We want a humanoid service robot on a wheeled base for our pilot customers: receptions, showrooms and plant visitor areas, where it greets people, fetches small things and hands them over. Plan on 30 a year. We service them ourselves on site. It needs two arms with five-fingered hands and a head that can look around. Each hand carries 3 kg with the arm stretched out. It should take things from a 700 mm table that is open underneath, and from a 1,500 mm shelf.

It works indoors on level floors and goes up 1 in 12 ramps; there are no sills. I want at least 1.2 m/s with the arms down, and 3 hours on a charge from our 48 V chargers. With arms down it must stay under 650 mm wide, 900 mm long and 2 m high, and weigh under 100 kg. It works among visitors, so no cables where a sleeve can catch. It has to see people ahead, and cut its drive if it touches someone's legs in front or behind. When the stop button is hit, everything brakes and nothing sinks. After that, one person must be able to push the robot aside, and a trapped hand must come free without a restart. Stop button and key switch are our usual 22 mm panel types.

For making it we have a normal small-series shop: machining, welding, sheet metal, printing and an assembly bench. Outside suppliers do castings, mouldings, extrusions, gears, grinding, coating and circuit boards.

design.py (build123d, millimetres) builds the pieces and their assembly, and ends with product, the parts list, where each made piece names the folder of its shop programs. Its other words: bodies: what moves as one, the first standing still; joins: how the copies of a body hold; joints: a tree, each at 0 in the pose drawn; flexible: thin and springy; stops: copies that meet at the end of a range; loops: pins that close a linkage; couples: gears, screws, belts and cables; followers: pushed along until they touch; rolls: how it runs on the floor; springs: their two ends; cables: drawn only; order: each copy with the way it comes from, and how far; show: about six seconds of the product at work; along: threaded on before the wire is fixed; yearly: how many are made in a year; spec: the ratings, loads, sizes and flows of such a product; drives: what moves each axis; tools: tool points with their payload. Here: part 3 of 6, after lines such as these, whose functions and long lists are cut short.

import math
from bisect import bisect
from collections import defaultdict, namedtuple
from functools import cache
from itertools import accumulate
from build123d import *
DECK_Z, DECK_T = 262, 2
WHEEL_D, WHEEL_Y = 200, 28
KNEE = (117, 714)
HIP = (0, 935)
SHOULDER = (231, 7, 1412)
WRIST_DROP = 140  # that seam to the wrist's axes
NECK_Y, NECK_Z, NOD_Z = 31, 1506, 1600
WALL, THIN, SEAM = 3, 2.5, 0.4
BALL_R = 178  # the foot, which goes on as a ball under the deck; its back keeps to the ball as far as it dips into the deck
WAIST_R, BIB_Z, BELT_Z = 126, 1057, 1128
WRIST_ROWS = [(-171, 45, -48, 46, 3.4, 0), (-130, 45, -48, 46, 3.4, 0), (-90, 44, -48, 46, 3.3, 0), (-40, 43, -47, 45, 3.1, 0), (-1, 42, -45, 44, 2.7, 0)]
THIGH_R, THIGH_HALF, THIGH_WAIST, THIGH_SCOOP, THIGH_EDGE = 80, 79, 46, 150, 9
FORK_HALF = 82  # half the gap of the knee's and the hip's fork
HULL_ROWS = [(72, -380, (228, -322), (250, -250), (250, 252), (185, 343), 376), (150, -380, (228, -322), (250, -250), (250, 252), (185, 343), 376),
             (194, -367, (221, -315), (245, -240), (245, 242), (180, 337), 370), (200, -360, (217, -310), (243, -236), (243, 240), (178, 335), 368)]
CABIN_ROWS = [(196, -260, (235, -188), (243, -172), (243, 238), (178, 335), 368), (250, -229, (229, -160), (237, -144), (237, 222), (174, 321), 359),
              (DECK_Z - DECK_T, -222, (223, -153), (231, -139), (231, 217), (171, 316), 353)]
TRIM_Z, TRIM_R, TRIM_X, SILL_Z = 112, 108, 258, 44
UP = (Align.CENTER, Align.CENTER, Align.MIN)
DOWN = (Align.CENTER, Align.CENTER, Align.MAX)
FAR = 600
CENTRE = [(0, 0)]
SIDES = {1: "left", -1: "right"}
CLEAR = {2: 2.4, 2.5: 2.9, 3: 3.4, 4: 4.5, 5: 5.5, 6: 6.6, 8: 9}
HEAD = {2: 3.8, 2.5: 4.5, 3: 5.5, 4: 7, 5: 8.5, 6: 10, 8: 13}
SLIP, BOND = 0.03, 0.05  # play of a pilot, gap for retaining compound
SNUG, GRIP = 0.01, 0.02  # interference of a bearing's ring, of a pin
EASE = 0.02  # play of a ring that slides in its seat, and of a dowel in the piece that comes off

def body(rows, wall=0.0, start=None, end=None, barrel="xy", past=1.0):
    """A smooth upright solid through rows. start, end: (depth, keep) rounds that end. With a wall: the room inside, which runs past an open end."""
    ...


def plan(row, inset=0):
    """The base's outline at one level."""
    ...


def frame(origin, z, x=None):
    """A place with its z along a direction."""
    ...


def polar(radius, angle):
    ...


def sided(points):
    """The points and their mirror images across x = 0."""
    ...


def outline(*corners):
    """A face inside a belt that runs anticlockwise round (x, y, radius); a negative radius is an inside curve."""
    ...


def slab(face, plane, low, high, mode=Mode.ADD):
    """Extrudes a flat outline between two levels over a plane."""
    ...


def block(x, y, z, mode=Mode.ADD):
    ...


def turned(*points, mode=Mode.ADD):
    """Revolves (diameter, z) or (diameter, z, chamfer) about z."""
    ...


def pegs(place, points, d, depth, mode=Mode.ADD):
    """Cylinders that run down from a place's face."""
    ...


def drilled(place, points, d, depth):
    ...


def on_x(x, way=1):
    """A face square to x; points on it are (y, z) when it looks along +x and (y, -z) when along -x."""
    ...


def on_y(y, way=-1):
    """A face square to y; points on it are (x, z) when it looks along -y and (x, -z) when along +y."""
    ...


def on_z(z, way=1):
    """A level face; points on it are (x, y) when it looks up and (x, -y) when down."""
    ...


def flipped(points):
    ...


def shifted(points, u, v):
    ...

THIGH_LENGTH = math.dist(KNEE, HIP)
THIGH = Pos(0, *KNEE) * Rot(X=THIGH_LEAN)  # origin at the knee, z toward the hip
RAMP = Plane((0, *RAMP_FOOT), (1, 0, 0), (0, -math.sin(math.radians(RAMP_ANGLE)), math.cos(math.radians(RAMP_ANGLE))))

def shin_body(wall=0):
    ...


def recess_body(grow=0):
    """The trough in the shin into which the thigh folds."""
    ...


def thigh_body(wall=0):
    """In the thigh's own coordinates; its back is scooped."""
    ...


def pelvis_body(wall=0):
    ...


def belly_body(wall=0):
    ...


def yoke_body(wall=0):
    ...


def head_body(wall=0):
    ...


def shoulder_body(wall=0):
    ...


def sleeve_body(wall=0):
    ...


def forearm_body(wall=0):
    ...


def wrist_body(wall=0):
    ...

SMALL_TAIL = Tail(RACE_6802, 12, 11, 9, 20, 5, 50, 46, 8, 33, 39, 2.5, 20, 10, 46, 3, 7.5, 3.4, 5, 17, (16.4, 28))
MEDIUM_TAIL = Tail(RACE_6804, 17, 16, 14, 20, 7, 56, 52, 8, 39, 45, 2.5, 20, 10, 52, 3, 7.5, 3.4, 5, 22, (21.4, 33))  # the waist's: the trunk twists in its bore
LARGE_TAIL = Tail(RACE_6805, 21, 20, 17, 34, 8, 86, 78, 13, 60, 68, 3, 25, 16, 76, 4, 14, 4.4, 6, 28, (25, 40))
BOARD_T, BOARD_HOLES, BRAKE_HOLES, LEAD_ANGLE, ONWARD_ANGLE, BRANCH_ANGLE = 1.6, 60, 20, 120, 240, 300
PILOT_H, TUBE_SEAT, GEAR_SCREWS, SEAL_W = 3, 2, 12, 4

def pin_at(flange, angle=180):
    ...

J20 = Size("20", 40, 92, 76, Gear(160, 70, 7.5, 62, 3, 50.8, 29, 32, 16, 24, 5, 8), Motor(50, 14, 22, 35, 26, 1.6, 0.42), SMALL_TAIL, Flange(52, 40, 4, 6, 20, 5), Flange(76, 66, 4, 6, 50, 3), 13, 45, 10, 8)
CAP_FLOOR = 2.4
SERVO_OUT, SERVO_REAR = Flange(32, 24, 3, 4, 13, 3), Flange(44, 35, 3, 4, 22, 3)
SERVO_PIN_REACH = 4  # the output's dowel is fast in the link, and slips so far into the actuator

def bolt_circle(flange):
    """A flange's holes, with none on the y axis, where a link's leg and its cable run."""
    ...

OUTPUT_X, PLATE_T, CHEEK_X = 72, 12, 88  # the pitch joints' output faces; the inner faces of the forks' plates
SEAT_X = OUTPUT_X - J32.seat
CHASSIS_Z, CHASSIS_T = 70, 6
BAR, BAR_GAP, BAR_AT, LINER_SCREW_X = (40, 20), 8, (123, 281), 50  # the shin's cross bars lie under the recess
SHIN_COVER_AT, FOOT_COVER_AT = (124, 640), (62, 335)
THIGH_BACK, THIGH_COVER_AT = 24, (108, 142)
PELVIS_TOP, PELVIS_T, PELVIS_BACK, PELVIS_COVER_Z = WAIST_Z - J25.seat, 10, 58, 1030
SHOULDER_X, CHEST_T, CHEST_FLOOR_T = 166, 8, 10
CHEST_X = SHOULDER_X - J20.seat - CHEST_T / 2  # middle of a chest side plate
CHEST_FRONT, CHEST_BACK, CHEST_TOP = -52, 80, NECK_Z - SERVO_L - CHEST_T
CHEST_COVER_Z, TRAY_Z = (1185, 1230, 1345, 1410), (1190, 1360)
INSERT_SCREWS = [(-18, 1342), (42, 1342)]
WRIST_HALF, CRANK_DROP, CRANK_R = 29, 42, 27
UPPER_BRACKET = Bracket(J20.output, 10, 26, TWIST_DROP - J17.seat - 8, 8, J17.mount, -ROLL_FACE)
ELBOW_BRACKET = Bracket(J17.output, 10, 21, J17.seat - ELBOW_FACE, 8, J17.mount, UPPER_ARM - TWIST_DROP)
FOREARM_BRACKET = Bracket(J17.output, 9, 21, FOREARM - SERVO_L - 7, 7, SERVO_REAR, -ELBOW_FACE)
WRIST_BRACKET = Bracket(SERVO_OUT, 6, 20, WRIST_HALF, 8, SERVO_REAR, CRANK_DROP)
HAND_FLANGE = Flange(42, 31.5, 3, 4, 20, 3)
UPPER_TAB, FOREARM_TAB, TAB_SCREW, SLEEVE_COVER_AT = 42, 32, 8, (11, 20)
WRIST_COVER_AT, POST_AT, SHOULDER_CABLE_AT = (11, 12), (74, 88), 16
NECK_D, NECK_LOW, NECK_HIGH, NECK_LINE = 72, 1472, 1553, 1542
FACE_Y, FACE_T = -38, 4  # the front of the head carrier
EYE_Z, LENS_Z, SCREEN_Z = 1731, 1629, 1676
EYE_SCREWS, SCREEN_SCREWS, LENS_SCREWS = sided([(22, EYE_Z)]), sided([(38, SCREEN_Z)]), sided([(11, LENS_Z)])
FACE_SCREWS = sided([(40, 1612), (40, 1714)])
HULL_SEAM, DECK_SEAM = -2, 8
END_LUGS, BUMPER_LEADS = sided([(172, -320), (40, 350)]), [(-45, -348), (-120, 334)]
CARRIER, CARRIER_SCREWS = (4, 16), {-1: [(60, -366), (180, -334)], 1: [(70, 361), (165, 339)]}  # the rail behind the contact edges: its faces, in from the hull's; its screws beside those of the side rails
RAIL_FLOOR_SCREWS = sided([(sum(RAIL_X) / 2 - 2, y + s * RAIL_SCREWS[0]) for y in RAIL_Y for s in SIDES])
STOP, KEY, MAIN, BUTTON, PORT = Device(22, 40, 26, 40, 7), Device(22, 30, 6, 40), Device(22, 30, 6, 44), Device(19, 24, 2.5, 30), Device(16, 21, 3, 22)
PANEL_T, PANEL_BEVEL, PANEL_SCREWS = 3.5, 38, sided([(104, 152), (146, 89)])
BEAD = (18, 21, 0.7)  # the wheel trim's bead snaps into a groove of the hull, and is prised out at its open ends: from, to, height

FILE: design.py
@cache
def make_wheel_trim():
    """z = 0 is its outer face; y is up."""
    with BuildPart() as trim:
        turned((0, -1), (166, -1), (168, 0), (178, 0), (2 * TRIM_R - 8, -4), (2 * TRIM_R, -8), (2 * TRIM_R, -BEAD[0]), (2 * (TRIM_R + BEAD[2]), -BEAD[0]), (2 * (TRIM_R + BEAD[2]), -BEAD[0] - 1),
               (2 * TRIM_R, -BEAD[1]), (2 * TRIM_R - 4, -BEAD[1]), (2 * TRIM_R - 4, -9), (176, -3.5), (0, -3.5))
        block((-FAR, FAR), (-FAR, SILL_Z - TRIM_Z), (-30, 5), Mode.SUBTRACT)
    return trim.part


def make_deck(way):
    with BuildPart() as deck:
        extrude(Face(plan(CABIN_ROWS[-1], 1.5)), DECK_T, (0, 0, 1))
        drilled(on_z(DECK_Z), CENTRE, 2 * BALL_R + 5, DECK_T)
        block((-FAR, FAR), (DECK_SEAM + way * SEAM, way * FAR), (0, FAR), Mode.INTERSECT)
    return deck.part


def make_bumper(way):
    """A contact edge, backed over its whole height by its carrier."""
    row = lambda z: (z, *HULL_ROWS[0][1:])
    with BuildPart() as bumper:
        add(Solid.make_loft([plan(row(z), inset) for z, inset in ((SILL_Z, -4), (SILL_Z + 5, -9), (55, -9), (57, -6), (59, -9), (66, -9), (71.5, -3))], ruled=True))
        extrude(Face(plan(row(0), CARRIER[0])), FAR, (0, 0, 1), mode=Mode.SUBTRACT)
        block((-FAR, FAR), (WHEEL_Y + way * (TRIM_R + 2), way * FAR), (0, FAR), Mode.INTERSECT)
        slab(outline((-45, 0), (45, 0), (45, SILL_Z), (35, SILL_Z + 9), (-35, SILL_Z + 9), (-45, SILL_Z)), Plane.XZ, 0, FAR, Mode.SUBTRACT)  # the notch in the nose
    return bumper.part


def make_bumper_carrier(way, side):
    """The side rail's screws hold it too."""
    row, high = (SILL_Z, *HULL_ROWS[0][1:]), CHASSIS_Z - SILL_Z
    holes = RAIL_FLOOR_SCREWS + sided(CARRIER_SCREWS[way])
    with BuildPart() as carrier:
        extrude(Face(plan(row, CARRIER[0])), high, (0, 0, 1))
        extrude(Face(plan(row, CARRIER[1])), high, (0, 0, 1), mode=Mode.SUBTRACT)
        pegs(on_z(CHASSIS_Z), RAIL_FLOOR_SCREWS, 13, high)
        block((side * SEAM, side * FAR), (WHEEL_Y + way * (TRIM_R + 2), way * FAR), (0, FAR), Mode.INTERSECT)
        drilled(on_z(CHASSIS_Z), holes, CLEAR[4], high)
        drilled(on_z(CHASSIS_Z - LUG_HEAD), holes, 7.6, high)
        drilled(on_y(0, -way), [(BUMPER_LEADS[way > 0][0], way * (CHASSIS_Z - 12))], 5, FAR)
    return carrier.part


# ---------------------------------------------------------------- covers
# Two halves meet at y = split. A tie (x, z, way) is a pair of lugs on the side wall, drawn together by a screw that comes from that way along y.
# A mount (x, z, y) is a boss of the rear half, screwed to the frame's face at y.
# No two halves shrink alike, and ease takes that up: the first two ties are slots along the line between them, longer by so much; the others are so much wider all round.
Clam = namedtuple("Clam", "split ties mounts screw ease")
LUG_HEAD, LUG_TIP, BOSS_FLOOR = 4, 13, 3
BODY_EASE, HEAD_EASE, LIMB_EASE = 0.7, 0.5, 0.3


def hollowed(skin, room, clam, solid=()):
    """The skin less its room, with lugs and bosses. solid: further bodies that the room leaves standing."""
    with BuildPart() as hollow:
        add(room)
        for x, z, way in clam.ties:
            block((x - math.copysign(4.5, x), math.copysign(FAR, x)), (clam.split - way * LUG_TIP, clam.split + way * LUG_HEAD), (z - 4.5, z + 4.5), Mode.SUBTRACT)
        for x, z, y in clam.mounts:
            drilled(on_y(y), [(x, z)], HEAD[clam.screw] + 4.5, 200)
        for extra in solid:
            add(extra, mode=Mode.SUBTRACT)
    with BuildPart() as shell:
        add(skin)
        add(hollow.part, mode=Mode.SUBTRACT)
        for x, z, way in clam.ties:
            drilled(on_y(clam.split + way * LUG_HEAD, -way), [(x, way * z)], 6.4, 150)
        for x, z, y in clam.mounts:
            drilled(on_y(y), [(x, z)], CLEAR[clam.screw], BOSS_FLOOR)
            drilled(on_y(y + BOSS_FLOOR), [(x, z)], HEAD[clam.screw] + 1, 200)
    return shell.part


def tie_hole(face, clam, tie, d, depth):
    """A spigot's socket or a screw's clearance hole, with the cover's ease."""
    x, z, comes = tie
    if tie in clam.ties[:2]:
        (x0, z0, _), (x1, z1, _) = clam.ties[:2]
        u, v = polar(clam.ease / 2, math.degrees(math.atan2(z1 - z0, x1 - x0)))
        slab(outline(*((x + way * u, -comes * (z + way * v), d / 2) for way in SIDES)), Plane(face), -depth, 0, Mode.SUBTRACT)
    else:
        drilled(face, [(x, -comes * z)], d + clam.ease, depth)


def half(shell, clam, way, side=1, front=None):
    """The front (way -1) or rear (way 1) half; the lug under each screw head has a spigot that locates the other half."""
    with BuildPart() as piece:
        add(shell)
        if front is None:
            block((-FAR, FAR), (clam.split, way * FAR), (-FAR, 2000), Mode.INTERSECT)
        else:
            add(front, mode=Mode.INTERSECT if way < 0 else Mode.SUBTRACT)
        for x, z, comes in clam.ties:
            face, at = on_y(clam.split, comes), [(x, -comes * z)]
            if comes == way:
                pegs(face, at, 5.6, 1.2)
                tie_hole(face * Pos(Z=LUG_HEAD), clam, (x, z, comes), 3.2, LUG_HEAD + 1.2)
            else:
                tie_hole(face, clam, (x, z, comes), 6, 1.5)
                drilled(face, at, 2.2, LUG_TIP - 2)
        if side < 0:
            mirror(about=Plane.YZ, mode=Mode.REPLACE)
    return piece.part


def prism(face, plane, low, high):
    with BuildPart() as part:
        slab(face, plane, low, high)
    return part.part


def rod(place, points, d, depth):
    with BuildPart() as part:
        pegs(place, points, d, depth)
    return part.part


FOOT_TOP = 420  # foot and shin covers part here, so that each fits the printer
ANKLE_RANGE, HUB_HOLE = (-37, 33), 90
FOOT_CLAM = Clam(-8, sided([(152, 296, 1), (128, 385, 1)]), sided([(CHEEK_X + PLATE_T / 2, FOOT_COVER_AT[1], FOOT_COVER_AT[0])]), 4, BODY_EASE)
FOOT_LINE, LINE_W = [(-67, FOOT_TOP), (-57, 413), (-52, 400), (-49, 374), (-48, 355)], 1  # y, z of the parting line on the foot's flanks, drawn as a groove
SHIN_TIES = [(124, 480), (152, 572)]  # y, z of the lugs at the shin's rear seam


def floor_outline(inset):
    """The plates of the recess's floor, on the ramp."""
    x, start, r = FORK_HALF + 0.6, 20, 52
    return outline((r - x, start + r, r - inset), (x - r, start + r, r - inset), (x - r, 800, r - inset), (r - x, 800, r - inset))


@cache
def foot_shell():
    with BuildPart() as skirt:  # the part of the ball that shows when the shin leans
        turned((2 * BALL_R - 16, DECK_Z), (2 * BALL_R - 1, DECK_Z), (2 * BALL_R - 7, DECK_Z + 4), (2 * BALL_R - 16, DECK_Z + 4))
        with BuildSketch(Plane.XZ):
            with Locations((0, DECK_Z)):
                Circle(BALL_R - 0.5)
                Circle(BALL_R - 0.5 - THIN, mode=Mode.SUBTRACT)
                Rectangle(BALL_R, BALL_R, align=(Align.MIN, Align.MAX), mode=Mode.INTERSECT)
        revolve(axis=Axis.Z)
        (fy, fz), (ry, rz) = polar(300, 178 - ANKLE_RANGE[0] + 4), polar(300, -ANKLE_RANGE[1] - 2)
        slab(outline((fy, DECK_Z + fz), (0, -100), (ry, DECK_Z + rz), (0, DECK_Z - 50, 30)), Plane.YZ, -FAR, FAR, Mode.SUBTRACT)
    with BuildPart() as line:
        slab(outline(*FOOT_LINE, *shifted(FOOT_LINE[::-1], LINE_W, LINE_W / 2)), Plane.YZ, -FAR, FAR)
        add(shin_body(0.8 * LINE_W), mode=Mode.SUBTRACT)
    with BuildPart() as shell:
        add(hollowed(shin_body(), shin_body(WALL), FOOT_CLAM, [recess_body(WALL)]))
        add(line.part, mode=Mode.SUBTRACT)
        block((-FAR, FAR), (-FAR, FAR), (0, FOOT_TOP), Mode.INTERSECT)
        add(recess_body(), mode=Mode.SUBTRACT)
        slab(floor_outline(0), RAMP, -WALL - 1, 1, Mode.SUBTRACT)
        add(skirt.part)
    return shell.part


def make_foot_cover(way):
    return half(foot_shell(), FOOT_CLAM, way)


def make_shin_cover(side):
    with BuildPart() as room:
        add(shin_body(WALL))
        drilled(on_x(side * (CHEEK_X + PLATE_T), -side), [(SHIN_COVER_AT[0], -side * SHIN_COVER_AT[1])], 12, 60)
        for y, z in SHIN_TIES:
            block((-LUG_HEAD, LUG_TIP), (y - 8, FAR), (z - 5, z + 5), Mode.SUBTRACT)
    with BuildPart() as cover:
        add(shin_body())
        add(room.part, mode=Mode.SUBTRACT)
        block((0, side * FAR), (-FAR, FAR), (FOOT_TOP + SEAM, 2000), Mode.INTERSECT)
        add(recess_body(WALL + 0.3), mode=Mode.SUBTRACT)
        at = [(SHIN_COVER_AT[0], -side * SHIN_COVER_AT[1])]
        drilled(on_x(side * (CHEEK_X + PLATE_T), -side), at, CLEAR[4], BOSS_FLOOR)
        drilled(on_x(side * (CHEEK_X + PLATE_T + BOSS_FLOOR), -side), at, 8, 60)
        ties = [(y - 3, z) for y, z in SHIN_TIES]
        if side > 0:
            drilled(on_x(0, -1), flipped(ties), 2.2, LUG_TIP - 2)
        else:
            drilled(on_x(0), ties, 3.2, LUG_HEAD)
            drilled(on_x(-LUG_HEAD), ties, 6.4, 100)
    return cover.part


LINER_PADS, LINER_RIBS = [(10, 495), (45, 560), (72, 620)], [((-15, 470), (165, 660)), ((5, 530), (60, 680))]
LINER_SWELL = (36, 80, 2.5)  # a low wave across the floor's lower end: from, to, height
LINER_BEAD = (364, 67, 7)  # a round bead across it under the knee: place, half length, radius


def make_liner_floor(side):
    """Half the floor of the shin's recess."""
    screws, (start, stop, high) = [(side * LINER_SCREW_X, at) for at in BAR_AT], LINER_SWELL
    with BuildPart() as floor:
        with BuildSketch(RAMP.location * Plane.YZ.location):
            with BuildLine():
                ThreePointArc((start, 0), ((start + stop) / 2, high), (stop, 0))
                Polyline((stop, 0), (900, 0), (900, -WALL), (0, -WALL), (0, 0), (start, 0))
            make_face()
        extrude(amount=FAR, both=True)
        at, reach, r = LINER_BEAD
        with BuildSketch(RAMP.location * Pos(0, at, -0.5)):
            SlotCenterToCenter(2 * reach, 2 * r)
            split(bisect_by=Plane.XZ)
        revolve(axis=Axis((RAMP.location * Pos(0, at, -0.5)).position, (1, 0, 0)))
        slab(floor_outline(0.8), RAMP, -WALL, r, Mode.INTERSECT)
        block((side * SEAM, side * FAR), (-FAR, FAR), (0, 2000), Mode.INTERSECT)
        add(shin_body(), mode=Mode.INTERSECT)
        pegs(RAMP.location * Pos(Z=-1), screws, 14, BAR_GAP - 1)
        drilled(RAMP.location, screws, CLEAR[4], BAR_GAP)
        drilled(RAMP.location, screws, 8, BAR_GAP - BOSS_FLOOR)
    return floor.part


def make_liner_wall(side):
    """One wall of the recess; its pads are taped to the shin's plate."""
    with BuildPart() as wall:
        add(recess_body(WALL))
        block((side * FORK_HALF, side * FAR), (-FAR, FAR), (FOOT_TOP + SEAM, 2000), Mode.INTERSECT)
        add(shin_body(), mode=Mode.INTERSECT)
        drilled(on_x(FAR), [KNEE], HUB_HOLE, 2 * FAR)
        pegs(on_x(side * CHEEK_X, side), [(y, side * z) for y, z in LINER_PADS], 16, CHEEK_X - FORK_HALF - 1)
        for start, stop in LINER_RIBS:
            slab(outline((*start, 1.5), (*stop, 1.5)), Plane.YZ, *sorted((side * (FORK_HALF + 1), side * (CHEEK_X - 0.5))))
    return wall.part


THIGH_CLAM = Clam(-58, sided([(64, THIGH_LENGTH / 2, 1)]), [(SEAT_X - PLATE_T / 2, z, THIGH_BACK) for z in THIGH_COVER_AT], 4, LIMB_EASE)
THIGH_VENT = (-50, 132)  # a small hole in each flank, beside the seam


@cache
def thigh_shell():
    with BuildPart() as shell:
        add(hollowed(thigh_body(), thigh_body(WALL), THIGH_CLAM))
        drilled(on_x(FAR), [(0, 0), (0, THIGH_LENGTH)], HUB_HOLE, 2 * FAR)
        drilled(on_x(FAR), [THIGH_VENT], 4, 2 * FAR)
    return shell.part


def make_thigh_cover(way):
    s, long = THIGH_CLAM.split, THIGH_LENGTH
    front = prism(outline((-FAR, -FAR), (0, -FAR), (0, 50), (s, 80), (s, long - 80), (0, long - 50), (0, FAR), (-FAR, FAR)), Plane.YZ, -FAR, FAR)
    with BuildPart() as cover:
        add(half(thigh_shell(), THIGH_CLAM, way, front=front).moved(THIGH))
        drilled(on_x(FAR), [KNEE], HUB_HOLE - 1, 2 * FAR)
    return cover.part


PELVIS_CLAM = Clam(-2, sided([(110, 1095, 1), (125, 985, 1)]), sided([(CHEEK_X + PLATE_T / 2, PELVIS_COVER_Z, PELVIS_BACK)]), 4, BODY_EASE)
BROW_Z, BROW_ARCH = 992, [(0, 31, 9), (32, 30, 9), (56, 27, 8), (73, 20, 5.5), (84, 6, 1)]  # the scoop over the thigh: x, height, depth


def brow_scoop():
    skin_y = lambda x, z: min(p.Y for p, _ in pelvis_body().find_intersection_points(Axis((x, 0, z), (0, 1, 0))))
    wedges = []
    for x, high, deep in sorted(set(sided(BROW_ARCH))):
        low, top = Vector(x, skin_y(x, BROW_Z) + deep, BROW_Z), Vector(x, skin_y(x, BROW_Z + high), BROW_Z + high)
        past = (top - low).normalized() * 5
        wedges.append(Wire.make_polygon([low - past, top + past, low - past - Vector(0, 30, 0)]))
    return Solid.make_loft(wedges)


@cache
def pelvis_shell():
    gap = THIGH_R + 4
    way = outline((-200, 800), (200, 800), (200, HIP[1] + gap), (0, HIP[1] + gap), (-74, BROW_Z + 3), (-92, BROW_Z), (-120, BROW_Z + 40), (-200, BROW_Z + 40))
    cheeks = [prism(outline((-200, 800), (200, 800), (200, 1018), (-200, 1018)), Plane.YZ, *sorted((s * (FORK_HALF - 2), s * (FORK_HALF + WALL)))) for s in SIDES]
    brow = prism(outline((-200, BROW_Z - 4), (-78, BROW_Z - 4), (-78, BROW_Z + 12), (-102, BROW_Z + 40), (-200, BROW_Z + 40)), Plane.YZ, -FORK_HALF, FORK_HALF)
    with BuildPart() as shell:
        add(hollowed(pelvis_body(), pelvis_body(WALL), PELVIS_CLAM, [*cheeks, brow]))
        slab(way, Plane.YZ, -FORK_HALF, FORK_HALF, Mode.SUBTRACT)
        add(brow_scoop(), mode=Mode.SUBTRACT)
        drilled(on_x(CHEEK_X), [HIP], HUB_HOLE, 2 * CHEEK_X)
    return shell.part


def make_pelvis_cover(way):
    return half(pelvis_shell(), PELVIS_CLAM, way)


BELLY_CLAM = Clam(6, sided([(116, 1165, 1), (131, 1228, 1)]), sided([(CHEST_X, z, CHEST_BACK) for z in CHEST_COVER_Z[:2]]), 4, BODY_EASE)
YOKE_CLAM = Clam(6, sided([(146, 1276, 1), (92, 1473, 1)]), sided([(CHEST_X, z, CHEST_BACK) for z in CHEST_COVER_Z[2:]]), 4, BODY_EASE)
CREASE = (1300, 128, 1256)  # the yoke's lower edge: height in the middle, where the arc ends, height there
VENT_Z, VENT_W, VENT_PITCH, SPEAKER_D, SPEAKER_Y = 1266, 76, 9, 50, -101
RELEASE_SEAT = on_y(117, 1) * Pos(0, -1208)  # the button that frees the joints' brakes lies sunk in the back, where a helper holds the body
WHEELS_SEAT = on_y(116, 1) * Pos(0, -1160)  # the one that frees the wheels' lies below it, under a pushing hand
FRONT_STOP, BACK_STOP = on_y(-109) * Pos(0, 1200), on_y(117, 1) * Pos(0, -1262)  # stop buttons for someone standing, whom the panel's is too low for
BELLY_DEVICES = [(BUTTON, RELEASE_SEAT), (BUTTON, WHEELS_SEAT), (STOP, BACK_STOP), (STOP, FRONT_STOP)]


def under_crease(lift):
    top, x, low = CREASE
    with BuildPart() as part:
        with BuildSketch(Plane.XZ):
            with BuildLine():
                ThreePointArc((x, low + lift), (0, top + lift), (-x, low + lift))
                Polyline((-x, low + lift), (-FAR, low + lift), (-FAR, 0), (FAR, 0), (FAR, low + lift), (x, low + lift))
            make_face()
        extrude(amount=FAR, both=True)
    return part.part


@cache
def belly_shell():
    bib = outline((-FAR, 0), (FAR, 0), (FAR, BELT_Z), (112, BELT_Z - 40, 40), (46, BIB_Z + 25, -25), (-46, BIB_Z + 25, -25), (-112, BELT_Z - 40, 40), (-FAR, BELT_Z))
    seat = rod(on_y(SPEAKER_Y + 6, 1), [(0, -VENT_Z)], SPEAKER_D + 5, 30)
    with BuildPart() as shell:
        add(hollowed(belly_body(), belly_body(WALL), BELLY_CLAM, [seat, *(rod(at * Pos(Z=10), CENTRE, d.bezel + 7, 10 + PANEL_T) for d, at in BELLY_DEVICES)]))
        for d, at in BELLY_DEVICES:
            drilled(at * Pos(Z=10), CENTRE, d.bezel + 1, 10)
            drilled(at, CENTRE, d.hole + 0.3, PANEL_T)
        add(under_crease(8), mode=Mode.INTERSECT)
        slab(bib, Plane.XZ, -FAR, FAR, Mode.SUBTRACT)
        block((-FAR, FAR), (0, FAR), (0, BELT_Z), Mode.SUBTRACT)
        drilled(on_y(SPEAKER_Y + 6, 1), [(0, -VENT_Z)], SPEAKER_D + 0.2, 6)
        drilled(on_y(SPEAKER_Y, 1), [(0, -VENT_Z)], SPEAKER_D - 5, 4)
        for k in range(-2, 3):
            w = VENT_W / 2 - 2 - k * k
            slab(outline((-w, VENT_Z + k * VENT_PITCH, 1.8), (w, VENT_Z + k * VENT_PITCH, 1.8)), Plane.XZ, -SPEAKER_Y + 1, 130, Mode.SUBTRACT)
    return shell.part


def make_belly_cover(way):
    return half(belly_shell(), BELLY_CLAM, way)


def make_speaker():
    with BuildPart() as speaker:
        turned((0, 3), (20, 3), (44, 0), (SPEAKER_D, 0), (SPEAKER_D, 3), (30, 9), (30, 16), (0, 16))
    return speaker.part


COLLAR_Y, COLLAR_R, COLLAR_FLOOR, COLLAR_BEVEL = 20, 56, 1469, 3.5
ARMHOLE_X, ARMHOLE_BEVEL = 96, (6, 1.7)  # width and depth
GRILLE_Y, GRILLE_Z = range(-14, 51, 8), (1297, 1324)  # upright slots under each shoulder


def armhole(grow):
    return outline((-40, 1338, 46 + grow), (50, 1334, 46 + grow), (42, 1410, 50 + grow), (-26, 1404, 56 + grow))


def armhole_bevel():
    """A wedge that runs round the left armhole's rim."""
    (wide, deep), skin, rim, rails = ARMHOLE_BEVEL, yoke_body(), (Plane.YZ.location * armhole(0)).outer_wire(), []
    for k in range(48):
        point, out = max(skin.find_intersection_points(Axis(rim @ (k / 48), (1, 0, 0))), key=lambda hit: hit[0].X)
        away = (rim % (k / 48)).cross(Vector(1, 0, 0))
        away = (away - out * away.dot(out)).normalized()
        rails.append([point + away * wide * u + out * deep * v for u, v in ((-0.3, -1.3), (1.6, 0.6), (-0.3, 2))])
    rails = [Edge.make_spline(list(points), periodic=True) for points in zip(*rails)]
    return Solid(Shell([Face.make_surface_from_curves(a, b) for a, b in zip(rails, rails[1:] + rails[:1])]))


@cache
def yoke_shell():
    well = rod(on_z(1520), [(0, COLLAR_Y)], 2 * (COLLAR_R + WALL), 1520 - COLLAR_FLOOR + WALL)
    with BuildPart() as skin:
        add(yoke_body())
        drilled(on_z(1520), [(0, COLLAR_Y)], 2 * COLLAR_R, 1520 - COLLAR_FLOOR)
        curved = skin.faces().filter_by(GeomType.BSPLINE).edges()
        chamfer([e for e in skin.faces().filter_by(GeomType.CYLINDER).edges() if e in curved], COLLAR_BEVEL)
    bevel = armhole_bevel()
    with BuildPart() as shell:
        add(hollowed(skin.part, yoke_body(WALL), YOKE_CLAM, [well]))
        add(under_crease(0), mode=Mode.SUBTRACT)
        for side in SIDES:
            slab(armhole(0), Plane.YZ, *sorted((side * ARMHOLE_X, side * FAR)), Mode.SUBTRACT)
        add([bevel, bevel.mirror(Plane.YZ)], mode=Mode.SUBTRACT)
        drilled(on_z(1520), [(0, NECK_Y)], NECK_D - 3, 60)
        for k in range(6):  # the computer's air leaves here
            slab(outline((-45, 1330 + 11 * k, 2), (45, 1330 + 11 * k, 2)), Plane.XZ, -FAR, -100, Mode.SUBTRACT)
    return shell.part


def make_yoke_cover(way):
    return half(yoke_shell(), YOKE_CLAM, way)


def make_side_insert(side):
    face = CHEST_X + CHEST_T / 2
    with BuildPart() as room:
        add(yoke_body(2 * WALL + 1))
        drilled(on_x(face, -1), flipped(INSERT_SCREWS), 12, 100)
    with BuildPart() as insert:
        add(yoke_body(WALL + 1))
        add(room.part, mode=Mode.SUBTRACT)
        slab(armhole(2.5), Plane.YZ, face - 1, FAR, Mode.INTERSECT)
        drilled(on_x(FAR), [SHOULDER[1:]], J20.outer + 4, FAR)
        for y in GRILLE_Y:
            slab(outline(*((y, z, 1.5) for z in GRILLE_Z)), Plane.YZ, face, FAR, Mode.SUBTRACT)
        drilled(on_x(face, -1), flipped(INSERT_SCREWS), CLEAR[4], BOSS_FLOOR)
        drilled(on_x(face + BOSS_FLOOR, -1), flipped(INSERT_SCREWS), 8, 100)
        if side < 0:
            mirror(about=Plane.YZ, mode=Mode.REPLACE)
    return insert.part


# Arm covers are drawn for the left arm, whose inner side is -x.
SHOULDER_CLAM = Clam(5, sided([(41.5, -66, 1)]), sided([(TAB_SCREW, -UPPER_BRACKET.web - 4, UPPER_TAB)]), 3, LIMB_EASE)
SLEEVE_CLAM = Clam(4, [(33, 112, 1), (-33, 112, 1), (33, 64, 1)], sided([(SLEEVE_COVER_AT[0], ELBOW_BRACKET.stand - SLEEVE_COVER_AT[1], ELBOW_BRACKET.web + 8)]), 3, LIMB_EASE)
FOREARM_CLAM = Clam(5, [(34.5, -70, 1), (32, -114, 1), (-32, -114, 1)], sided([(TAB_SCREW, -FOREARM_BRACKET.web - 3.5, FOREARM_TAB)]), 3, LIMB_EASE)
WRIST_CLAM = Clam(5, [(33, -22, -1), (38, -112, -1), (-34, -72, 1)], sided([(WRIST_COVER_AT[0], -WRIST_COVER_AT[1], WRIST_HALF + WRIST_BRACKET.web_t)]), 3, LIMB_EASE)
ELBOW_RANGE = (-15, 135)
ROD_PANEL, ROD_PANEL_HOLE = [(7, -126, 4), (23, -126, 4), (23, -75, 4), (7, -81, 4)], (19, -121)  # the raised panel on the wrist's front, and the small hole at its foot
# The wrist's covers end in two lobes, which the hand passes at any pitch and deviation.
WRIST_LOBES = {-1: (36, -136, 41), 1: (25, -WRIST_DROP, 36)}  # front and rear: radius, height of its centre, half width at its root
WRIST_OPENING, LOBE_FILLET = (-130, -121), 4  # top of the opening between the lobes, on the inner and the outer side
LOBE_LAND = -37  # the front lobe's sides end in a blunt land here
SLEEVE_VENTS, SLEEVE_VENT_Y = (91, 98, 105), (-16, -2)  # slots on the sleeve's inner side
CROOK = (180 - ELBOW_RANGE[1]) / 2  # sleeve and forearm are cut back to this angle from their axes


@cache
def shoulder_shell():
    with BuildPart() as shell:
        add(hollowed(shoulder_body(), shoulder_body(THIN), SHOULDER_CLAM))
        with BuildPart(mode=Mode.SUBTRACT) as gap:  # the bracket swings in here
            slab(outline((-30, -53), (0, -3), (70, 8), (70, 80), (-80, 80), (-80, -65)), Plane.XZ, -47, 30)
            fillet([e for f in gap.faces().filter_by(Axis.Y) for e in f.edges() if e.center().Z < 20 and e.center().X > -79], 14)
    return shell.part


def make_shoulder_cover(way, side):
    return half(shoulder_shell(), SHOULDER_CLAM, way, side)


def crook_cut(lift):
    slope = math.tan(math.radians(CROOK))
    return prism(outline((lift + 1, 0), (lift + 1 - 200 * slope, 200), (-200, 200), (-200, 0)), Plane.XZ, -FAR, FAR)


@cache
def sleeve_shell():
    with BuildPart() as shell:
        add(hollowed(sleeve_body(), sleeve_body(THIN), SLEEVE_CLAM, [crook_cut(THIN)]))
        add(crook_cut(0), mode=Mode.SUBTRACT)
        block((-24, 24), (-ELBOW_BRACKET.web - 8.5, ELBOW_BRACKET.web + 8.5), (0, 70), Mode.SUBTRACT)
        for z in SLEEVE_VENTS:
            slab(outline(*((y, z, 1) for y in SLEEVE_VENT_Y)), Plane.YZ, -FAR, 0, Mode.SUBTRACT)
    return shell.part


def make_sleeve_cover(way, side):
    return half(sleeve_shell(), SLEEVE_CLAM, way, side)


@cache
def forearm_shell():
    slant = 270 - CROOK + 1
    start, end = polar(72, slant), polar(140, slant)
    wall = prism(outline((start[0] - 3, start[1]), (end[0] - 3, end[1]), (end[0] + THIN, end[1]), (start[0] + THIN, start[1])), Plane.XZ, -FAR, FAR)
    with BuildPart() as shell:
        add(hollowed(forearm_body(), forearm_body(THIN), FOREARM_CLAM, [wall]))
        slab(outline((0, 0), (70, 16), (70, 80), (-80, 80), end), Plane.XZ, -44.5, 44.5, Mode.SUBTRACT)
    return shell.part


def make_forearm_cover(way, side):
    return half(forearm_shell(), FOREARM_CLAM, way, side)


@cache
def wrist_shell():
    front, blister, (inner, outer) = -WRIST_ROWS[2][2], frame((-36, 0, -WRIST_DROP + 22), (-1, 0, 0)), WRIST_OPENING
    with BuildPart() as skin:
        add(wrist_body())
        with Locations(on_y(-front + 12) * Pos(0, -CRANK_DROP)):  # over the crank
            Cone(34, 29, 16, align=UP)
        with BuildPart() as rib:  # over the rod
            slab(outline(*ROD_PANEL), Plane.XZ, front - 12, front + 2.5)
            chamfer(rib.faces().sort_by(Axis.Y)[0].edges(), 2)
        with Locations(blister):
            Cone(33, 24, 14, align=UP)
    with BuildPart() as shell:
        add(hollowed(skin.part, wrist_body(THIN), WRIST_CLAM))
        drilled(on_y(-FAR), [ROD_PANEL_HOLE], 5, FAR)
        slab(outline((-15, -200, 14), (15, -200, 14), (15, -160, 14), (-15, -160, 14)), Plane.XZ, -WRIST_CLAM.split, 40, Mode.SUBTRACT)  # the hand swings in here
        for way, (lobe, z, root) in WRIST_LOBES.items():
            edge = [(FAR, outer), (root, outer - LOBE_FILLET, LOBE_FILLET), (0, z, -lobe), (-root, inner - LOBE_FILLET, LOBE_FILLET), (-FAR, inner)]
            slab(outline((-FAR, -FAR), (FAR, -FAR), *edge), Plane.XZ, -WRIST_CLAM.split, -way * FAR, Mode.SUBTRACT)
        for top, span in zip(WRIST_OPENING, ((-FAR, 0), (0, FAR))):
            slab(outline((LOBE_LAND, -FAR), (0, -FAR), (0, top), (LOBE_LAND + LOBE_FILLET, top - LOBE_FILLET, LOBE_FILLET)), Plane.YZ, *span, Mode.SUBTRACT)
    return shell.part

def make_wrist_cover(way, side):
    return half(wrist_shell(), WRIST_CLAM, way, side)


HEAD_WALL, VISOR_T, VISOR_BACK, NOD_RANGE = 3.6, 1.7, 20, (-25, 40)
EAR, EAR_D, EAR_X = (44, 1689), (58, 70), 87
HEAD_CLAM = Clam(52, sided([(65, 1596, 1), (66, 1746, 1)]), [], 3, HEAD_EASE)
EYE_SLOT, LENS_D, SCREEN = (84, 20), 20, (96, 62)


def visor_outline(grow):
    return outline((-29, 1599, 30 + grow), (29, 1599, 30 + grow), (33, 1700, 41 + grow), (30, 1738, 42 + grow), (-30, 1738, 42 + grow), (-33, 1700, 41 + grow))


def face_windows():
    slab(outline((10 - EYE_SLOT[0] / 2, EYE_Z, EYE_SLOT[1] / 2), (EYE_SLOT[0] / 2 - 10, EYE_Z, EYE_SLOT[1] / 2)), Plane.XZ, 0, FAR, Mode.SUBTRACT)
    drilled(on_y(-FAR), [(0, LENS_Z)], LENS_D, FAR)


@cache
def head_shell():
    ears = [rod(on_x(s * (EAR_X - 7), -s), [(EAR[0], -s * EAR[1])], EAR_D[1] + 6, 20) for s in SIDES]
    bosses = rod(on_y(FACE_Y, 1), flipped(FACE_SCREWS), 8, 60)
    with BuildPart() as bed:
        slab(visor_outline(0.2), Plane.XZ, VISOR_BACK - 0.2, FAR)
        add(head_body(VISOR_T + 0.1), mode=Mode.SUBTRACT)
    with BuildPart() as shell:
        add(hollowed(head_body(), head_body(HEAD_WALL), HEAD_CLAM, [*ears, bosses]))
        add(bed.part, mode=Mode.SUBTRACT)
        face_windows()
        block((-SCREEN[0] / 2, SCREEN[0] / 2), (-FAR, -50), (SCREEN_Z - SCREEN[1] / 2, SCREEN_Z + SCREEN[1] / 2), Mode.SUBTRACT)
        drilled(on_y(FACE_Y, 1), flipped(FACE_SCREWS), 2.2, 12)
        for side in SIDES:
            with Locations(frame((side * EAR_X, *EAR), (side, 0, 0))):
                Cylinder(EAR_D[1] / 2 + 2, 6, align=DOWN)
                Cylinder(EAR_D[1] / 2 + 0.1, 3, align=DOWN, mode=Mode.SUBTRACT)
                Cylinder(EAR_D[0] / 2 - 0.1, 3, align=DOWN)
            drilled(frame((side * EAR_X, *EAR), (side, 0, 0)), [(-sum(EAR_D) / 4, 0)], 4, 10)
        slab(outline((0, NECK_Y - 52, 39), (0, NECK_Y + 22, 39)), Plane.XY, 1500, 1572, Mode.SUBTRACT)  # the neck's way
    return shell.part


def make_head_cover(way):
    s = HEAD_CLAM.split
    front = prism(outline((-FAR, 1500), (s, 1500), (s + 6, EAR[1] - 48, -6), (*EAR, EAR_D[1] / 2 + 4.5), (s + 6, EAR[1] + 48, -6), (s, 1900), (-FAR, 1900)), Plane.YZ, -FAR, FAR)
    return half(head_shell(), HEAD_CLAM, way, front=front)


VISOR = Pos(0, -40, SCREEN_Z) * Rot(X=12)  # it is printed at this slant


def make_visor():
    with BuildPart() as glass:
        add(head_body())
        add(head_body(VISOR_T), mode=Mode.SUBTRACT)
        slab(visor_outline(0), Plane.XZ, VISOR_BACK, FAR, Mode.INTERSECT)
        face_windows()
    with BuildPart() as visor:
        add(glass.part.moved(VISOR.inverse()))
    return visor.part


@cache
def make_ear_ring():
    with BuildPart() as ring:
        with Locations((0, 0, -1)):
            Cylinder(EAR_D[1] / 2, 4)
            Hole(EAR_D[0] / 2)
    return ring.part


@cache
def make_ear_lamp():
    with BuildPart() as lamp:
        turned((0, -10), (3.9, -10), (3.9, -3), (0, -3))
    return lamp.part


def make_depth_camera():
    """z = 0 lies on the head carrier, as for the display and the small camera."""
    with BuildPart() as camera:
        slab(outline((-31, 0, 9), (31, 0, 9)), Plane.XY, 0, 24)
        drilled(on_z(24), [(-29, 0), (-12, 0), (8, 0), (29, 0)], 10, 1)
        drilled(on_z(0, -1), shifted(EYE_SCREWS, 0, -EYE_Z), 3, 6)
    return camera.part


def make_display():
    with BuildPart() as display:
        Box(SCREEN[0] - 2, SCREEN[1] - 2, 28, align=UP)
        drilled(on_z(0, -1), shifted(SCREEN_SCREWS, 0, -SCREEN_Z), 3, 6)
    return display.part


def make_small_camera():
    with BuildPart() as camera:
        Box(30, 22, 12, align=UP)
        turned((0, 12), (LENS_D - 1, 12), (LENS_D - 1, 41, 1), (11, 41), (9, 39), (0, 39))
        drilled(on_z(0, -1), shifted(LENS_SCREWS, 0, -LENS_Z), 3, 6)
    return camera.part


# ---------------------------------------------------------------- hands
# A finger's origin is its knuckle; it hangs along -z and its back is +x.
MIDDLE, LINK_ROOT, LINK_END, PUSH_PIN = (-4, -40), (5.7, -4), (-9.7, -44), (-9, -7)
FINGER_HALF, FORK_GAP, TONGUE_HALF, LINK_T, CURL, PIN_GRIP = 8.5, 4.5, 4.25, 2, 18, 0.05  # plain pins are pressed into holes reamed in the nylon, and turn in the steel eyes
FINGER_RANGE, TIP_D, TIP_L, TIP_BORE, TIP_DEPTH, LONG_TIP, SHORT_TIP = 76, 15, 18, 8, 8, 35, 23
PUSHER, PUSHER_Z, PALM_GAP = (12, 12, 38), 16, 13.5
TAIL_PIN, PUSHER_SWING = (PUSH_PIN[0], PUSHER_Z + PUSHER[2] - 3), 2  # each actuator rocks on a pin through its tail, so that its rod takes no side load
AXLE_L, CLIP = 74.5, (2.3, 6.3, 0.6)  # the fingers' common axle from head to groove; its clip: groove, outside, thickness
KNUCKLE, FINGERS_Y = (6, -114), (-28.5, -9.5, 9.5, 28.5)  # the palm faces -x, with the thumb at -y
RING_D, RING_T, RING_SCREWS = 48, 12, sided([(14, 0)])
PALM_ROWS = [(KNUCKLE[1] + PALM_GAP, 15, -39, 39, 4.6, 2), (-80, 16.5, -40.5, 40.5, 4.3, 2), (-55, 18, -39, 37, 3.6, 2), (-30, 20, -37, 28, 3, 2), (-RING_T, 20, -35, 22, 2.8, 2)]
LID_X, LID_TOP, LID_SCREWS = KNUCKLE[0] + PUSH_PIN[0] - PUSHER[0] / 2 - PUSHER_SWING - 0.1, -28, [(21, -50), (0, -82)]
THUMB_AXIS, THUMB_SERVO, THUMB_TURN, THUMB_RANGE, THUMB_BEND, THUMB_HUB = (-3, -23, -31), (16, 18), 15, 70, 62, 14
THUMB_BAY, THUMB_BUSH, THUMB_PIN = (-24, -4), (10, 8, 12), (3, 10)  # the thumb turns in the palm, on a bush above its bay (journal, across its flats, length) and a pin below; the servo only turns it
THUMB_SHAFT, THUMB_FLAT, THUMB_BUSH_Z = 4, 1.5, -13  # the servo's D shaft; the bush's lower end
THUMB_KNUCKLE = Pos(50, 0, -48) * Rot(Y=-25)  # on the thumb's base
TIP_AXIS = Pos(MIDDLE[0], 0, MIDDLE[1]) * Rot(Y=CURL)
HAND_BOARD, HAND_BOARD_AT, THUMB_LEAD_Z = (6, 24, 26), (LID_X + 3.1, 3, -43), -47


def tongue(place, corners, holes):
    """Two thin cheeks with the finger's link between them."""
    for way in SIDES:
        slab(outline(*corners), Plane(place * Plane.XZ.location), *sorted((way * (LINK_T / 2 + 0.25), way * TONGUE_HALF)))
    for at, d in holes:
        drilled(place * on_y(-FINGER_HALF), [at], d, 2 * FINGER_HALF)


def knuckle_mount(place, bore, mouth):
    """The tongue that a finger turns on, and the bed in which its actuator rocks, which is cut as far as x = mouth."""
    tongue(place, [(0, 0, 5.5), (*LINK_ROOT, 2.6), (7, PALM_GAP + 1), (-5.5, PALM_GAP + 1)], [((0, 0), bore), (LINK_ROOT, 2 - PIN_GRIP)])
    with Locations(place):
        block((mouth, PUSH_PIN[0] + PUSHER[0] / 2 + 0.5), (-PUSHER[1] / 2 - 0.25, PUSHER[1] / 2 + 0.25), (PUSHER_Z - 0.6, PUSHER_Z + PUSHER[2] + 0.6), Mode.SUBTRACT)
        block((mouth, PUSH_PIN[0] + 2.6), (-PUSHER[1] / 2 - 0.25, PUSHER[1] / 2 + 0.25), (PALM_GAP - 1, PUSHER_Z), Mode.SUBTRACT)


@cache
def make_first_phalanx():
    with BuildPart() as phalanx:
        slab(outline((0, 0, 8), (*MIDDLE, 7.5)), Plane.XZ, -FINGER_HALF, FINGER_HALF)
        fillet([e for f in phalanx.faces().filter_by(Axis.Y) for e in f.edges()], 2.5)
        slab(outline((0, 0, 5.4), (*PUSH_PIN, 4.4)), Plane.XZ, 0.5 - FINGER_HALF, FINGER_HALF - 0.5)
        slab(outline((-30, -60), (20, -60), (20, -32), (1.8, -32), (4.2, -17), (20, -17), (20, 20), (-30, 20)), Plane.XZ, -FORK_GAP, FORK_GAP, Mode.SUBTRACT)
        drilled(on_y(-FINGER_HALF), [PUSH_PIN], 3 - PIN_GRIP, 2 * FINGER_HALF)
        drilled(on_y(-FINGER_HALF), [(0, 0), MIDDLE], 3.2, 2 * FINGER_HALF)
    return phalanx.part


@cache
def make_second_phalanx(long):
    with BuildPart() as phalanx:
        with BuildPart(mode=Mode.PRIVATE) as shank:
            turned((0, -long - TIP_DEPTH), (TIP_BORE - 0.1, -long - TIP_DEPTH, 0.8), (TIP_BORE - 0.1, -long), (TIP_D, -long), (TIP_D + 1, -long + 5), (TIP_D + 1, -15), (TIP_D - 2, -11.5), (8, -10), (0, -10))
        add(shank.part.moved(TIP_AXIS))
        end = (TIP_AXIS * Pos(Z=-14)).position
        tongue(Pos(), [(*MIDDLE, 6), (*LINK_END, 2.6), (end.X, end.Z, 4.5)], [(MIDDLE, 3 - PIN_GRIP), (LINK_END, 2 - PIN_GRIP)])
    return phalanx.part


@cache
def make_fingertip():
    with BuildPart() as tip:
        with BuildSketch(Plane.XZ):
            with BuildLine():
                Polyline((0, -TIP_L), (0, -TIP_DEPTH), (TIP_BORE / 2, -TIP_DEPTH), (TIP_BORE / 2, 0), (TIP_D / 2, 0), (TIP_D / 2 - 0.5, 7 - TIP_L))
                RadiusArc((TIP_D / 2 - 0.5, 7 - TIP_L), (0, -TIP_L), 7)
            make_face()
        revolve(axis=Axis.Z)
    return tip.part


PAD = (14, 14, 2)
PAD_AT = Rot(Y=math.degrees(math.atan2(-MIDDLE[0], -MIDDLE[1]) - math.asin(0.5 / math.hypot(*MIDDLE)))) * Pos(-8, 0, -23) * Rot(Y=-90)


@cache
def make_finger_pad():
    with BuildPart() as pad:
        with BuildSketch():
            RectangleRounded(*PAD[:2], 2)
        extrude(amount=PAD[2])
    return pad.part


LINK_L = math.dist(LINK_ROOT, LINK_END)


@cache
def make_finger_link():
    with BuildPart() as link:
        slab(outline((0, 0, 2.2), (5, -5.3, -4), (LINK_L - 5, -5.3, -4), (LINK_L, 0, 2.2), (LINK_L - 5, 5.3, -4), (5, 5.3, -4)), Plane.XY, 0, LINK_T)
        drilled(on_z(LINK_T), [(0, 0), (LINK_L, 0)], 2.05, LINK_T)
    return link.part


@cache
def make_pusher_case():
    with BuildPart() as case:
        with Locations((PUSH_PIN[0], 0, PUSHER_Z)):
            Box(*PUSHER, align=UP)
            Cylinder(2.05, PUSHER[2] - 6, align=UP, mode=Mode.SUBTRACT)
        drilled(on_y(-FINGER_HALF), [TAIL_PIN], 3.05, 2 * FINGER_HALF)
    return case.part


@cache
def make_pusher_rod():
    with BuildPart() as part:
        pegs(on_z(PUSHER_Z + 16), [(PUSH_PIN[0], 0)], 4, PUSHER_Z + 16 - PUSH_PIN[1])
        pegs(on_y(-TONGUE_HALF), [PUSH_PIN], 5.4, 2 * TONGUE_HALF)
        drilled(on_y(-TONGUE_HALF), [PUSH_PIN], 3.05, 2 * TONGUE_HALF)
    return part.part


@cache
def make_knuckle_axle():
    groove, end = -AXLE_L - CLIP[2] - 0.05, -AXLE_L - 2
    with BuildPart() as axle:
        turned((0, end), (3, end, 0.3), (3, groove), (CLIP[0], groove), (CLIP[0], -AXLE_L), (3, -AXLE_L), (3, 0), (5.5, 0), (5.5, 1, 0.3), (0, 1))
    return axle.part


@cache
def make_axle_clip():
    with BuildPart() as clip:
        Cylinder(CLIP[1] / 2, CLIP[2], align=UP)
        Hole(CLIP[0] / 2)
        block((0, CLIP[1]), (-0.97, 0.97), (0, CLIP[2]), Mode.SUBTRACT)
    return clip.part


def finger_frame(y):
    return Pos(KNUCKLE[0], y, KNUCKLE[1])


@cache
def palm_body():
    x, y, z = THUMB_AXIS
    with BuildPart() as palm:
        add(body(PALM_ROWS))
        slab(outline((-60, -80), (x + 22, -80), (x, y, 9.5), (-60, y + 22)), Plane.XY, z + THUMB_BAY[0], z, Mode.SUBTRACT)  # the thumb swings in here
        pegs(on_z(z + 2), [(x, y)], 20, 2 - THUMB_BAY[1])
    return palm.part


def make_palm(side):
    x, y, z = THUMB_AXIS
    with BuildPart() as palm:
        add(palm_body())
        block((-60, LID_X), (-60, 60), (-200, LID_TOP), Mode.SUBTRACT)
        for at in FINGERS_Y:
            knuckle_mount(finger_frame(at), 3.1, -30)
            slab(outline((-30, TAIL_PIN[1], 1.55), (*TAIL_PIN, 1.55)), Plane(finger_frame(at) * Plane.XZ.location), -8.2, 8.2, Mode.SUBTRACT)
        block((LID_X, HAND_BOARD_AT[0] + HAND_BOARD[0] / 2), (-10, 16), (-57, LID_TOP - 1), Mode.SUBTRACT)
        block((LID_X, LID_X + 4.5), (-33, 33), (-60, -56.5), Mode.SUBTRACT)  # the actuators' leads lie here
        block((LID_X, LID_X + 5), (y + 6, -9), (THUMB_LEAD_Z - 2, THUMB_LEAD_Z + 2), Mode.SUBTRACT)  # and the thumb's here
        drilled(on_z(-RING_T), [(-2, 0)], 9, 20)
        drilled(on_z(-RING_T), [(x, y)], THUMB_SERVO[0] + 0.2, -RING_T - z)
        block((LID_X - 1, x), (y - 4.5, y + 4.5), (z, LID_TOP), Mode.SUBTRACT)  # the lid closes the servo's bore here
        drilled(on_z(z), [(x, y)], THUMB_BUSH[0] + 0.2, -THUMB_BAY[1])
        drilled(on_z(z + THUMB_BAY[0]), [(x, y)], THUMB_PIN[0] + 0.2, 5)
        block((x - 1.5, x + 1.5), (y, 0), (-RING_T - 5, -RING_T), Mode.SUBTRACT)
        drilled(on_z(-RING_T), RING_SCREWS, 2.2, 12)
        drilled(on_x(LID_X, -1), flipped(LID_SCREWS), 2.2, 9)
        if side < 0:
            mirror(about=Plane.YZ, mode=Mode.REPLACE)
    return palm.part


def make_palm_lid(side):
    with BuildPart() as lid:
        add(palm_body())
        block((-60, LID_X), (-60, 60), (-200, LID_TOP - 0.2), Mode.INTERSECT)
        with Locations(*(finger_frame(at + way * 7.2) for at in FINGERS_Y for way in SIDES)):
            block((LID_X - KNUCKLE[0] - 0.3, TAIL_PIN[0] - 1.55), (-0.75, 0.75), (TAIL_PIN[1] - 1.3, TAIL_PIN[1] + 1.3))
        drilled(on_x(LID_X), LID_SCREWS, 3.2, 10)
        drilled(on_x(LID_X - 2.5), LID_SCREWS, 6, 10)
        if side < 0:
            mirror(about=Plane.YZ, mode=Mode.REPLACE)
    return lid.part


@cache
def make_hand_ring():
    f = HAND_FLANGE
    with BuildPart() as ring:
        turned((10, -RING_T, 0.5), (RING_D - 4, -RING_T), (RING_D, 2 - RING_T), (RING_D, -4), (RING_D - 6, 0), (f.pilot - SLIP, 0), (f.pilot - SLIP, 2.5, 0.5), (10, 2.5, 0.5))
        drilled(on_z(0), bolt_circle(f), 3, RING_T)
        drilled(on_z(0), pin_at(f, 90), f.pin - GRIP, f.pin + 3)
        drilled(on_z(0), RING_SCREWS, CLEAR[3], RING_T)
        drilled(on_z(0), RING_SCREWS, 6, RING_T - 4)
    return ring.part


def thumb_square(tight=0):
    with BuildSketch() as square:
        Rectangle(THUMB_BUSH[1] - tight, THUMB_BUSH[1] - tight)
        Circle((THUMB_BUSH[0] - tight) / 2, mode=Mode.INTERSECT)
    return square.face()


@cache
def make_thumb_bush():
    """Takes the servo's torque in a broached D bore and gives it to the nylon on four flats: 86 and 6 MPa at the peak."""
    d, _, long = THUMB_BUSH
    square = THUMB_BAY[1] - THUMB_BUSH_Z
    with BuildPart() as bush:
        slab(thumb_square(), Plane.XY, 0, square)
        pegs(on_z(long), CENTRE, d, long - square)
        with BuildSketch():
            Circle((THUMB_SHAFT + EASE) / 2)
            with Locations((THUMB_FLAT + EASE / 2, 0)):
                Rectangle(d, d, align=(Align.MIN, Align.CENTER), mode=Mode.SUBTRACT)
        extrude(amount=long, mode=Mode.SUBTRACT)
    return bush.part


@cache
def make_thumb_base():
    """z = 0 is the face of the thumb's servo, and +x points away from its shaft."""
    with BuildPart() as base:
        with Locations(THUMB_KNUCKLE):
            block((-15, 8.5), (-9, 9), (PALM_GAP, PUSHER_Z + PUSHER[2] + 3))
        back = base.faces().sort_by(Axis((0, 0, 0), (THUMB_KNUCKLE * Pos(X=1)).position - THUMB_KNUCKLE.position))[-1]
        fillet(back.edges(), 7)
        slab(outline((0, 0, 8.5), (24, 0, 8.5)), Plane.XY, THUMB_BAY[0] + 0.25, THUMB_BAY[1] - 0.25)
        knuckle_mount(THUMB_KNUCKLE, 3 - PIN_GRIP, -19)
        drilled(THUMB_KNUCKLE * on_y(-9), [TAIL_PIN], 3 - PIN_GRIP, 18)
        slab(thumb_square(PIN_GRIP), Plane.XY, THUMB_BUSH_Z, 0, Mode.SUBTRACT)
        drilled(on_z(0), CENTRE, THUMB_PIN[0] - PIN_GRIP, -THUMB_BAY[0])
        slab(outline((20, -2), (20, 2), (2, 2), (-3, 10), (-10, 10), (-10, -10), (-3, -10), (2, -2)), Plane.XY, -THUMB_HUB - 4, -THUMB_HUB, Mode.SUBTRACT)  # the leads' way
        drilled(on_z(0), CENTRE, THUMB_SHAFT + 1, THUMB_HUB)
    return base.part


@cache
def make_thumb_servo():
    with BuildPart() as case:
        turned((4.1, 0), (THUMB_SERVO[0], 0), (THUMB_SERVO[0], THUMB_SERVO[1]), (0, THUMB_SERVO[1]), (0, 6.1), (10.2, 6.1), (10.2, 2.95), (4.1, 2.95))
    return case.part


@cache
def make_thumb_shaft():
    with BuildPart() as shaft:
        pegs(on_z(6), CENTRE, THUMB_SHAFT, 5.5 + THUMB_HUB)
        pegs(on_z(6), CENTRE, 10, 3)  # its output gear, drawn smooth
        block((THUMB_FLAT, 3), (-3, 3), (-THUMB_HUB, -0.5), Mode.SUBTRACT)
    return shaft.part


@cache
def make_hand_board():
    with BuildPart() as board:
        Box(*HAND_BOARD)
    return board.part


# ---------------------------------------------------------------- where every copy goes, and in which order
PLACES, BODIES = defaultdict(list), defaultdict(list, base=[])
JOINS, JOINTS, COUPLES, LOOPS, STOPS, DRIVES, SPRINGS, FOLLOWERS, TOOLS, WHEELS, CABLES, ORDER = ([] for _ in range(12))
X, Y, Z = Vector(1, 0, 0), Vector(0, 1, 0), Vector(0, 0, 1)
WORLD, TURNED_OVER = Pos(), Rot(X=180)


def numbers(v):
    return [round(c, 11) + 0 for c in v]


def spot(place, *point):
    return (place * Pos(*point)).position


def heading(place, way=Z):
    return spot(place, way) - place.position


def copy_of(piece, place, body):
    PLACES[piece].append(place)
    BODIES[body].append(name := f"{piece}-{len(PLACES[piece])}")
    return name


def step(steps, names, way=None, travel=60, path=None):
    steps.append({"put": names, **({"path": [numbers(v) for v in path]} if path else {} if way is None else {"from": numbers(way), "travel": travel})})


def fit(steps, piece, place, body, way=None, travel=60, to=None, by=None, path=None):
    """Places a copy, gives it its step, and joins it to another."""
    name = copy_of(piece, place, body)
    step(steps, [name], way, travel, path)
    if to:
        JOINS.append([name, to, by])
    return name


def mount(steps, name, built, way=None, travel=60, path=None):
    """Puts in what was built aside."""
    ORDER.append({"group": name, "steps": built})
    step(steps, ["@" + name], way, travel, path)


def screws(steps, size, face, points, body, kind="Screw"):
    """Screws whose heads bear on a face."""
    names = [copy_of(f"{kind} {size}", face * Pos(*p), body) for p in points]
    step(steps, names, heading(face), float(size.split("x")[1]) + 2)
    return names


def bearing(steps, race, place, inner_body, outer_body, way, travel=30):
    rings = [copy_of(f"Bearing {race.name} inner ring", place, inner_body), copy_of(f"Bearing {race.name} outer ring", place, outer_body)]
    step(steps, rings, way, travel)
    return rings


def hinge(name, on, moves, at, axis, span=None, **more):
    JOINTS.append({"name": name, "type": "hinge", "on": on, "moves": moves, "at": numbers(at), "axis": numbers(axis), **({"range": list(span)} if span else {}), **more})


def cable(d, *points, finish="black rubber"):
    """A cable through (body, point); it rounds each corner at three diameters or more."""
    spots, through = [Vector(p) for _, p in points], []
    for k, (owner, _) in enumerate(points):
        before, after = (spots[max(k, 1)] - spots[max(k, 1) - 1]).normalized(), (spots[min(k + 1, len(spots) - 1)] - spots[min(k + 1, len(spots) - 1) - 1]).normalized()
        cut = 3.05 * d * math.tan(math.radians(before.get_angle(after)) / 2)
        for p, way in ((spots[k] - before * cut, before), (spots[k] + after * cut, after)):
            if not through or (p - Vector(through[-1][1])).length > 1:
                through.append([owner, numbers(p), numbers(way)])
    CABLES.append({"d": d, "finish": finish, "through": through})


def leads(across, *points):
    """Supply, return and signal of a small servo, side by side."""
    for k, finish in enumerate(("red plastic", "black plastic", "white plastic"), -1):
        cable(0.8, *((owner, p + across * 0.9 * k) for owner, p in points), finish=finish)


def dowel(steps, flange, face, deep, long, holder, body):
    """A flange's dowel, pressed in so deep. face: z is out of the holder."""
    fit(steps, f"Dowel {flange.pin}x{long}", face * Pos(*pin_at(flange)[0], -deep), body, heading(face), deep + 2, holder, "press")


def output_dowel(steps, out, link, body, long=10):
    """Pressed into the bare link on an anvil, so that no press force passes the bought actuator's bearing. out: its output's place."""
    dowel(steps, SERVO_OUT, out, long - SERVO_PIN_REACH, long, link, body)


def joint_module(name, j, at, out, fixed, moving):
    """Builds one joint on the bench. at: its housing's place; out: its output's. Gives its steps and its stator and rotor.
    The gear is meshed first, in view, standing on its output face; then the motor comes down over it, and the wave generator enters last.
    The faces of outer ring, sleeve and circular spline take flange sealant."""
    steps, shaft_steps, motor_steps, t, rotor_body = [], [], [], j.tail, f"{name} rotor"
    back, kind = heading(at), f"Joint {j.name}"
    tail, rear_dowel = {SMALL_TAIL: ("Small", 16), MEDIUM_TAIL: ("Medium", 18), LARGE_TAIL: ("Large", 28)}[t]
    board, seat = at * Pos(Z=j.board), at * Pos(Z=j.seat)
    housing = fit(motor_steps, f"{kind} housing", at, fixed)
    stator = fit(motor_steps, f"{kind} stator", at, fixed, back, 40, housing, "glue")
    shaft = fit(shaft_steps, f"{kind} shaft", at, rotor_body)
    rotor = fit(shaft_steps, f"{kind} rotor", at, rotor_body, back, 50, shaft, "glue")
    front_rings = bearing(shaft_steps, t.race, at * Pos(Z=j.floor + 1), rotor_body, fixed, -back)
    rear_rings = bearing(shaft_steps, t.race, at * Pos(Z=j.rear), rotor_body, fixed, back, 40)
    mount(motor_steps, f"{name} shaft", shaft_steps, back, 70)
    JOINS.extend([[front_rings[0], shaft, "press"], [rear_rings[0], shaft, "press"], [front_rings[1], housing, "glue"]])
    dowel(motor_steps, j.mount, at * Pos(Z=j.end), 2 * j.mount.pin, rear_dowel, housing, fixed)
    fit(motor_steps, f"{tail} wave washer", at * Pos(Z=j.rear + t.race.width), fixed, back, 30)
    shield = fit(motor_steps, f"{kind} shield", at, fixed, back, 35)
    screws(motor_steps, "M3x8", at * on_z(j.end + 1.8), j.keepers, fixed)
    fit(motor_steps, f"{tail} lead bush", at * Pos(*j.lead, j.end - 1), fixed, back, 12, shield, "press")
    fit(motor_steps, f"{tail} brake hub", seat, rotor_body, back, 20, shaft, "press")  # the press bears on the shaft's other end, here and for the generator
    plug = fit(motor_steps, f"{kind} wave generator", at, rotor_body, -back, 65, shaft, "press")
    fit(motor_steps, f"{tail} shaft seal", at * Pos(Z=j.spline - SEAL_W - 0.5), rotor_body, -back, 50, plug, "press")
    inner = copy_of(f"{kind} output ring", out, moving)
    step(steps, [inner, copy_of(f"{kind} outer ring", at, fixed)])
    cup = fit(steps, f"{kind} flexspline", out, moving, back, 10)
    screws(steps, f"M{j.gear.boss_screw}x{j.cup_screw}", out * on_z(j.bearing + j.boss), j.cup_bolts, moving)
    dowel(steps, j.output, out * TURNED_OVER, j.output.pin + 2, 36 if t is LARGE_TAIL else 14, inner, moving)
    fit(steps, f"{kind} sleeve", at, fixed, back, 45)
    fit(steps, f"{kind} circular spline", at, fixed, back, 20)
    mount(steps, f"{name} motor", motor_steps, back, 65)
    screws(steps, f"M{j.gear.screw}x{j.bolt}", at * on_z(j.ring, -1), j.bolts, fixed)
    tube = fit(steps, f"{kind} cable tube", out, moving, -back, j.length, inner, "glue")
    step(steps, [copy_of(f"{tail} brake", seat, fixed), copy_of(f"{tail} brake disc", seat, rotor_body)], back, 25)
    screws(steps, f"M{t.screw}x{t.brake_screw}", seat * on_z(t.brake_length - t.screw - 0.5), j.brake_bolts, fixed)
    fit(steps, f"{tail} motor encoder ring", board, rotor_body, back, 15, shaft, "glue")  # medium-strength compound: both rings pull off again for a change of brake
    fit(steps, f"{tail} output encoder ring", board, moving, back, 10, tube, "glue")
    fit(steps, f"{tail} board carrier", board, fixed, back, 10)
    fit(steps, f"{tail} driver board", board, fixed, back, 10)
    if t is not LARGE_TAIL:
        fit(steps, "Joint cap" if t is SMALL_TAIL else "Medium joint cap", board, fixed, back, 25)
    screws(steps, f"M{t.screw}x{t.screw_length}", board * on_z(BOARD_T + CAP_FLOOR * (t is not LARGE_TAIL)), j.posts, fixed)
    cable(t.lead, (fixed, spot(at, *j.lead, j.end - 2)), (fixed, spot(at, *j.lead, j.board + BOARD_T)), finish="red plastic")  # the three phases; the brake's pair joins them behind the bush
    return steps, (stator, rotor, plug, cup)


def driven(name, j, at, parts, on, moves, axis, span, speed, housing_moves=False, **more):
    stator, rotor, plug, cup = parts
    hinge(name, on, moves, at.position, axis, span, **more)
    hinge(f"{name} rotor", moves if housing_moves else on, f"{name} rotor", at.position, axis)
    COUPLES.append({"follows": f"{name} rotor", "drive": name, "ratio": j.gear.ratio * (1 if housing_moves else -1), "between": [plug, cup], "unit": True})
    DRIVES.append({"joint": name, "by": [stator, rotor], "rated": j.rated, "peak": j.peak, "speed": speed, "brake": True})
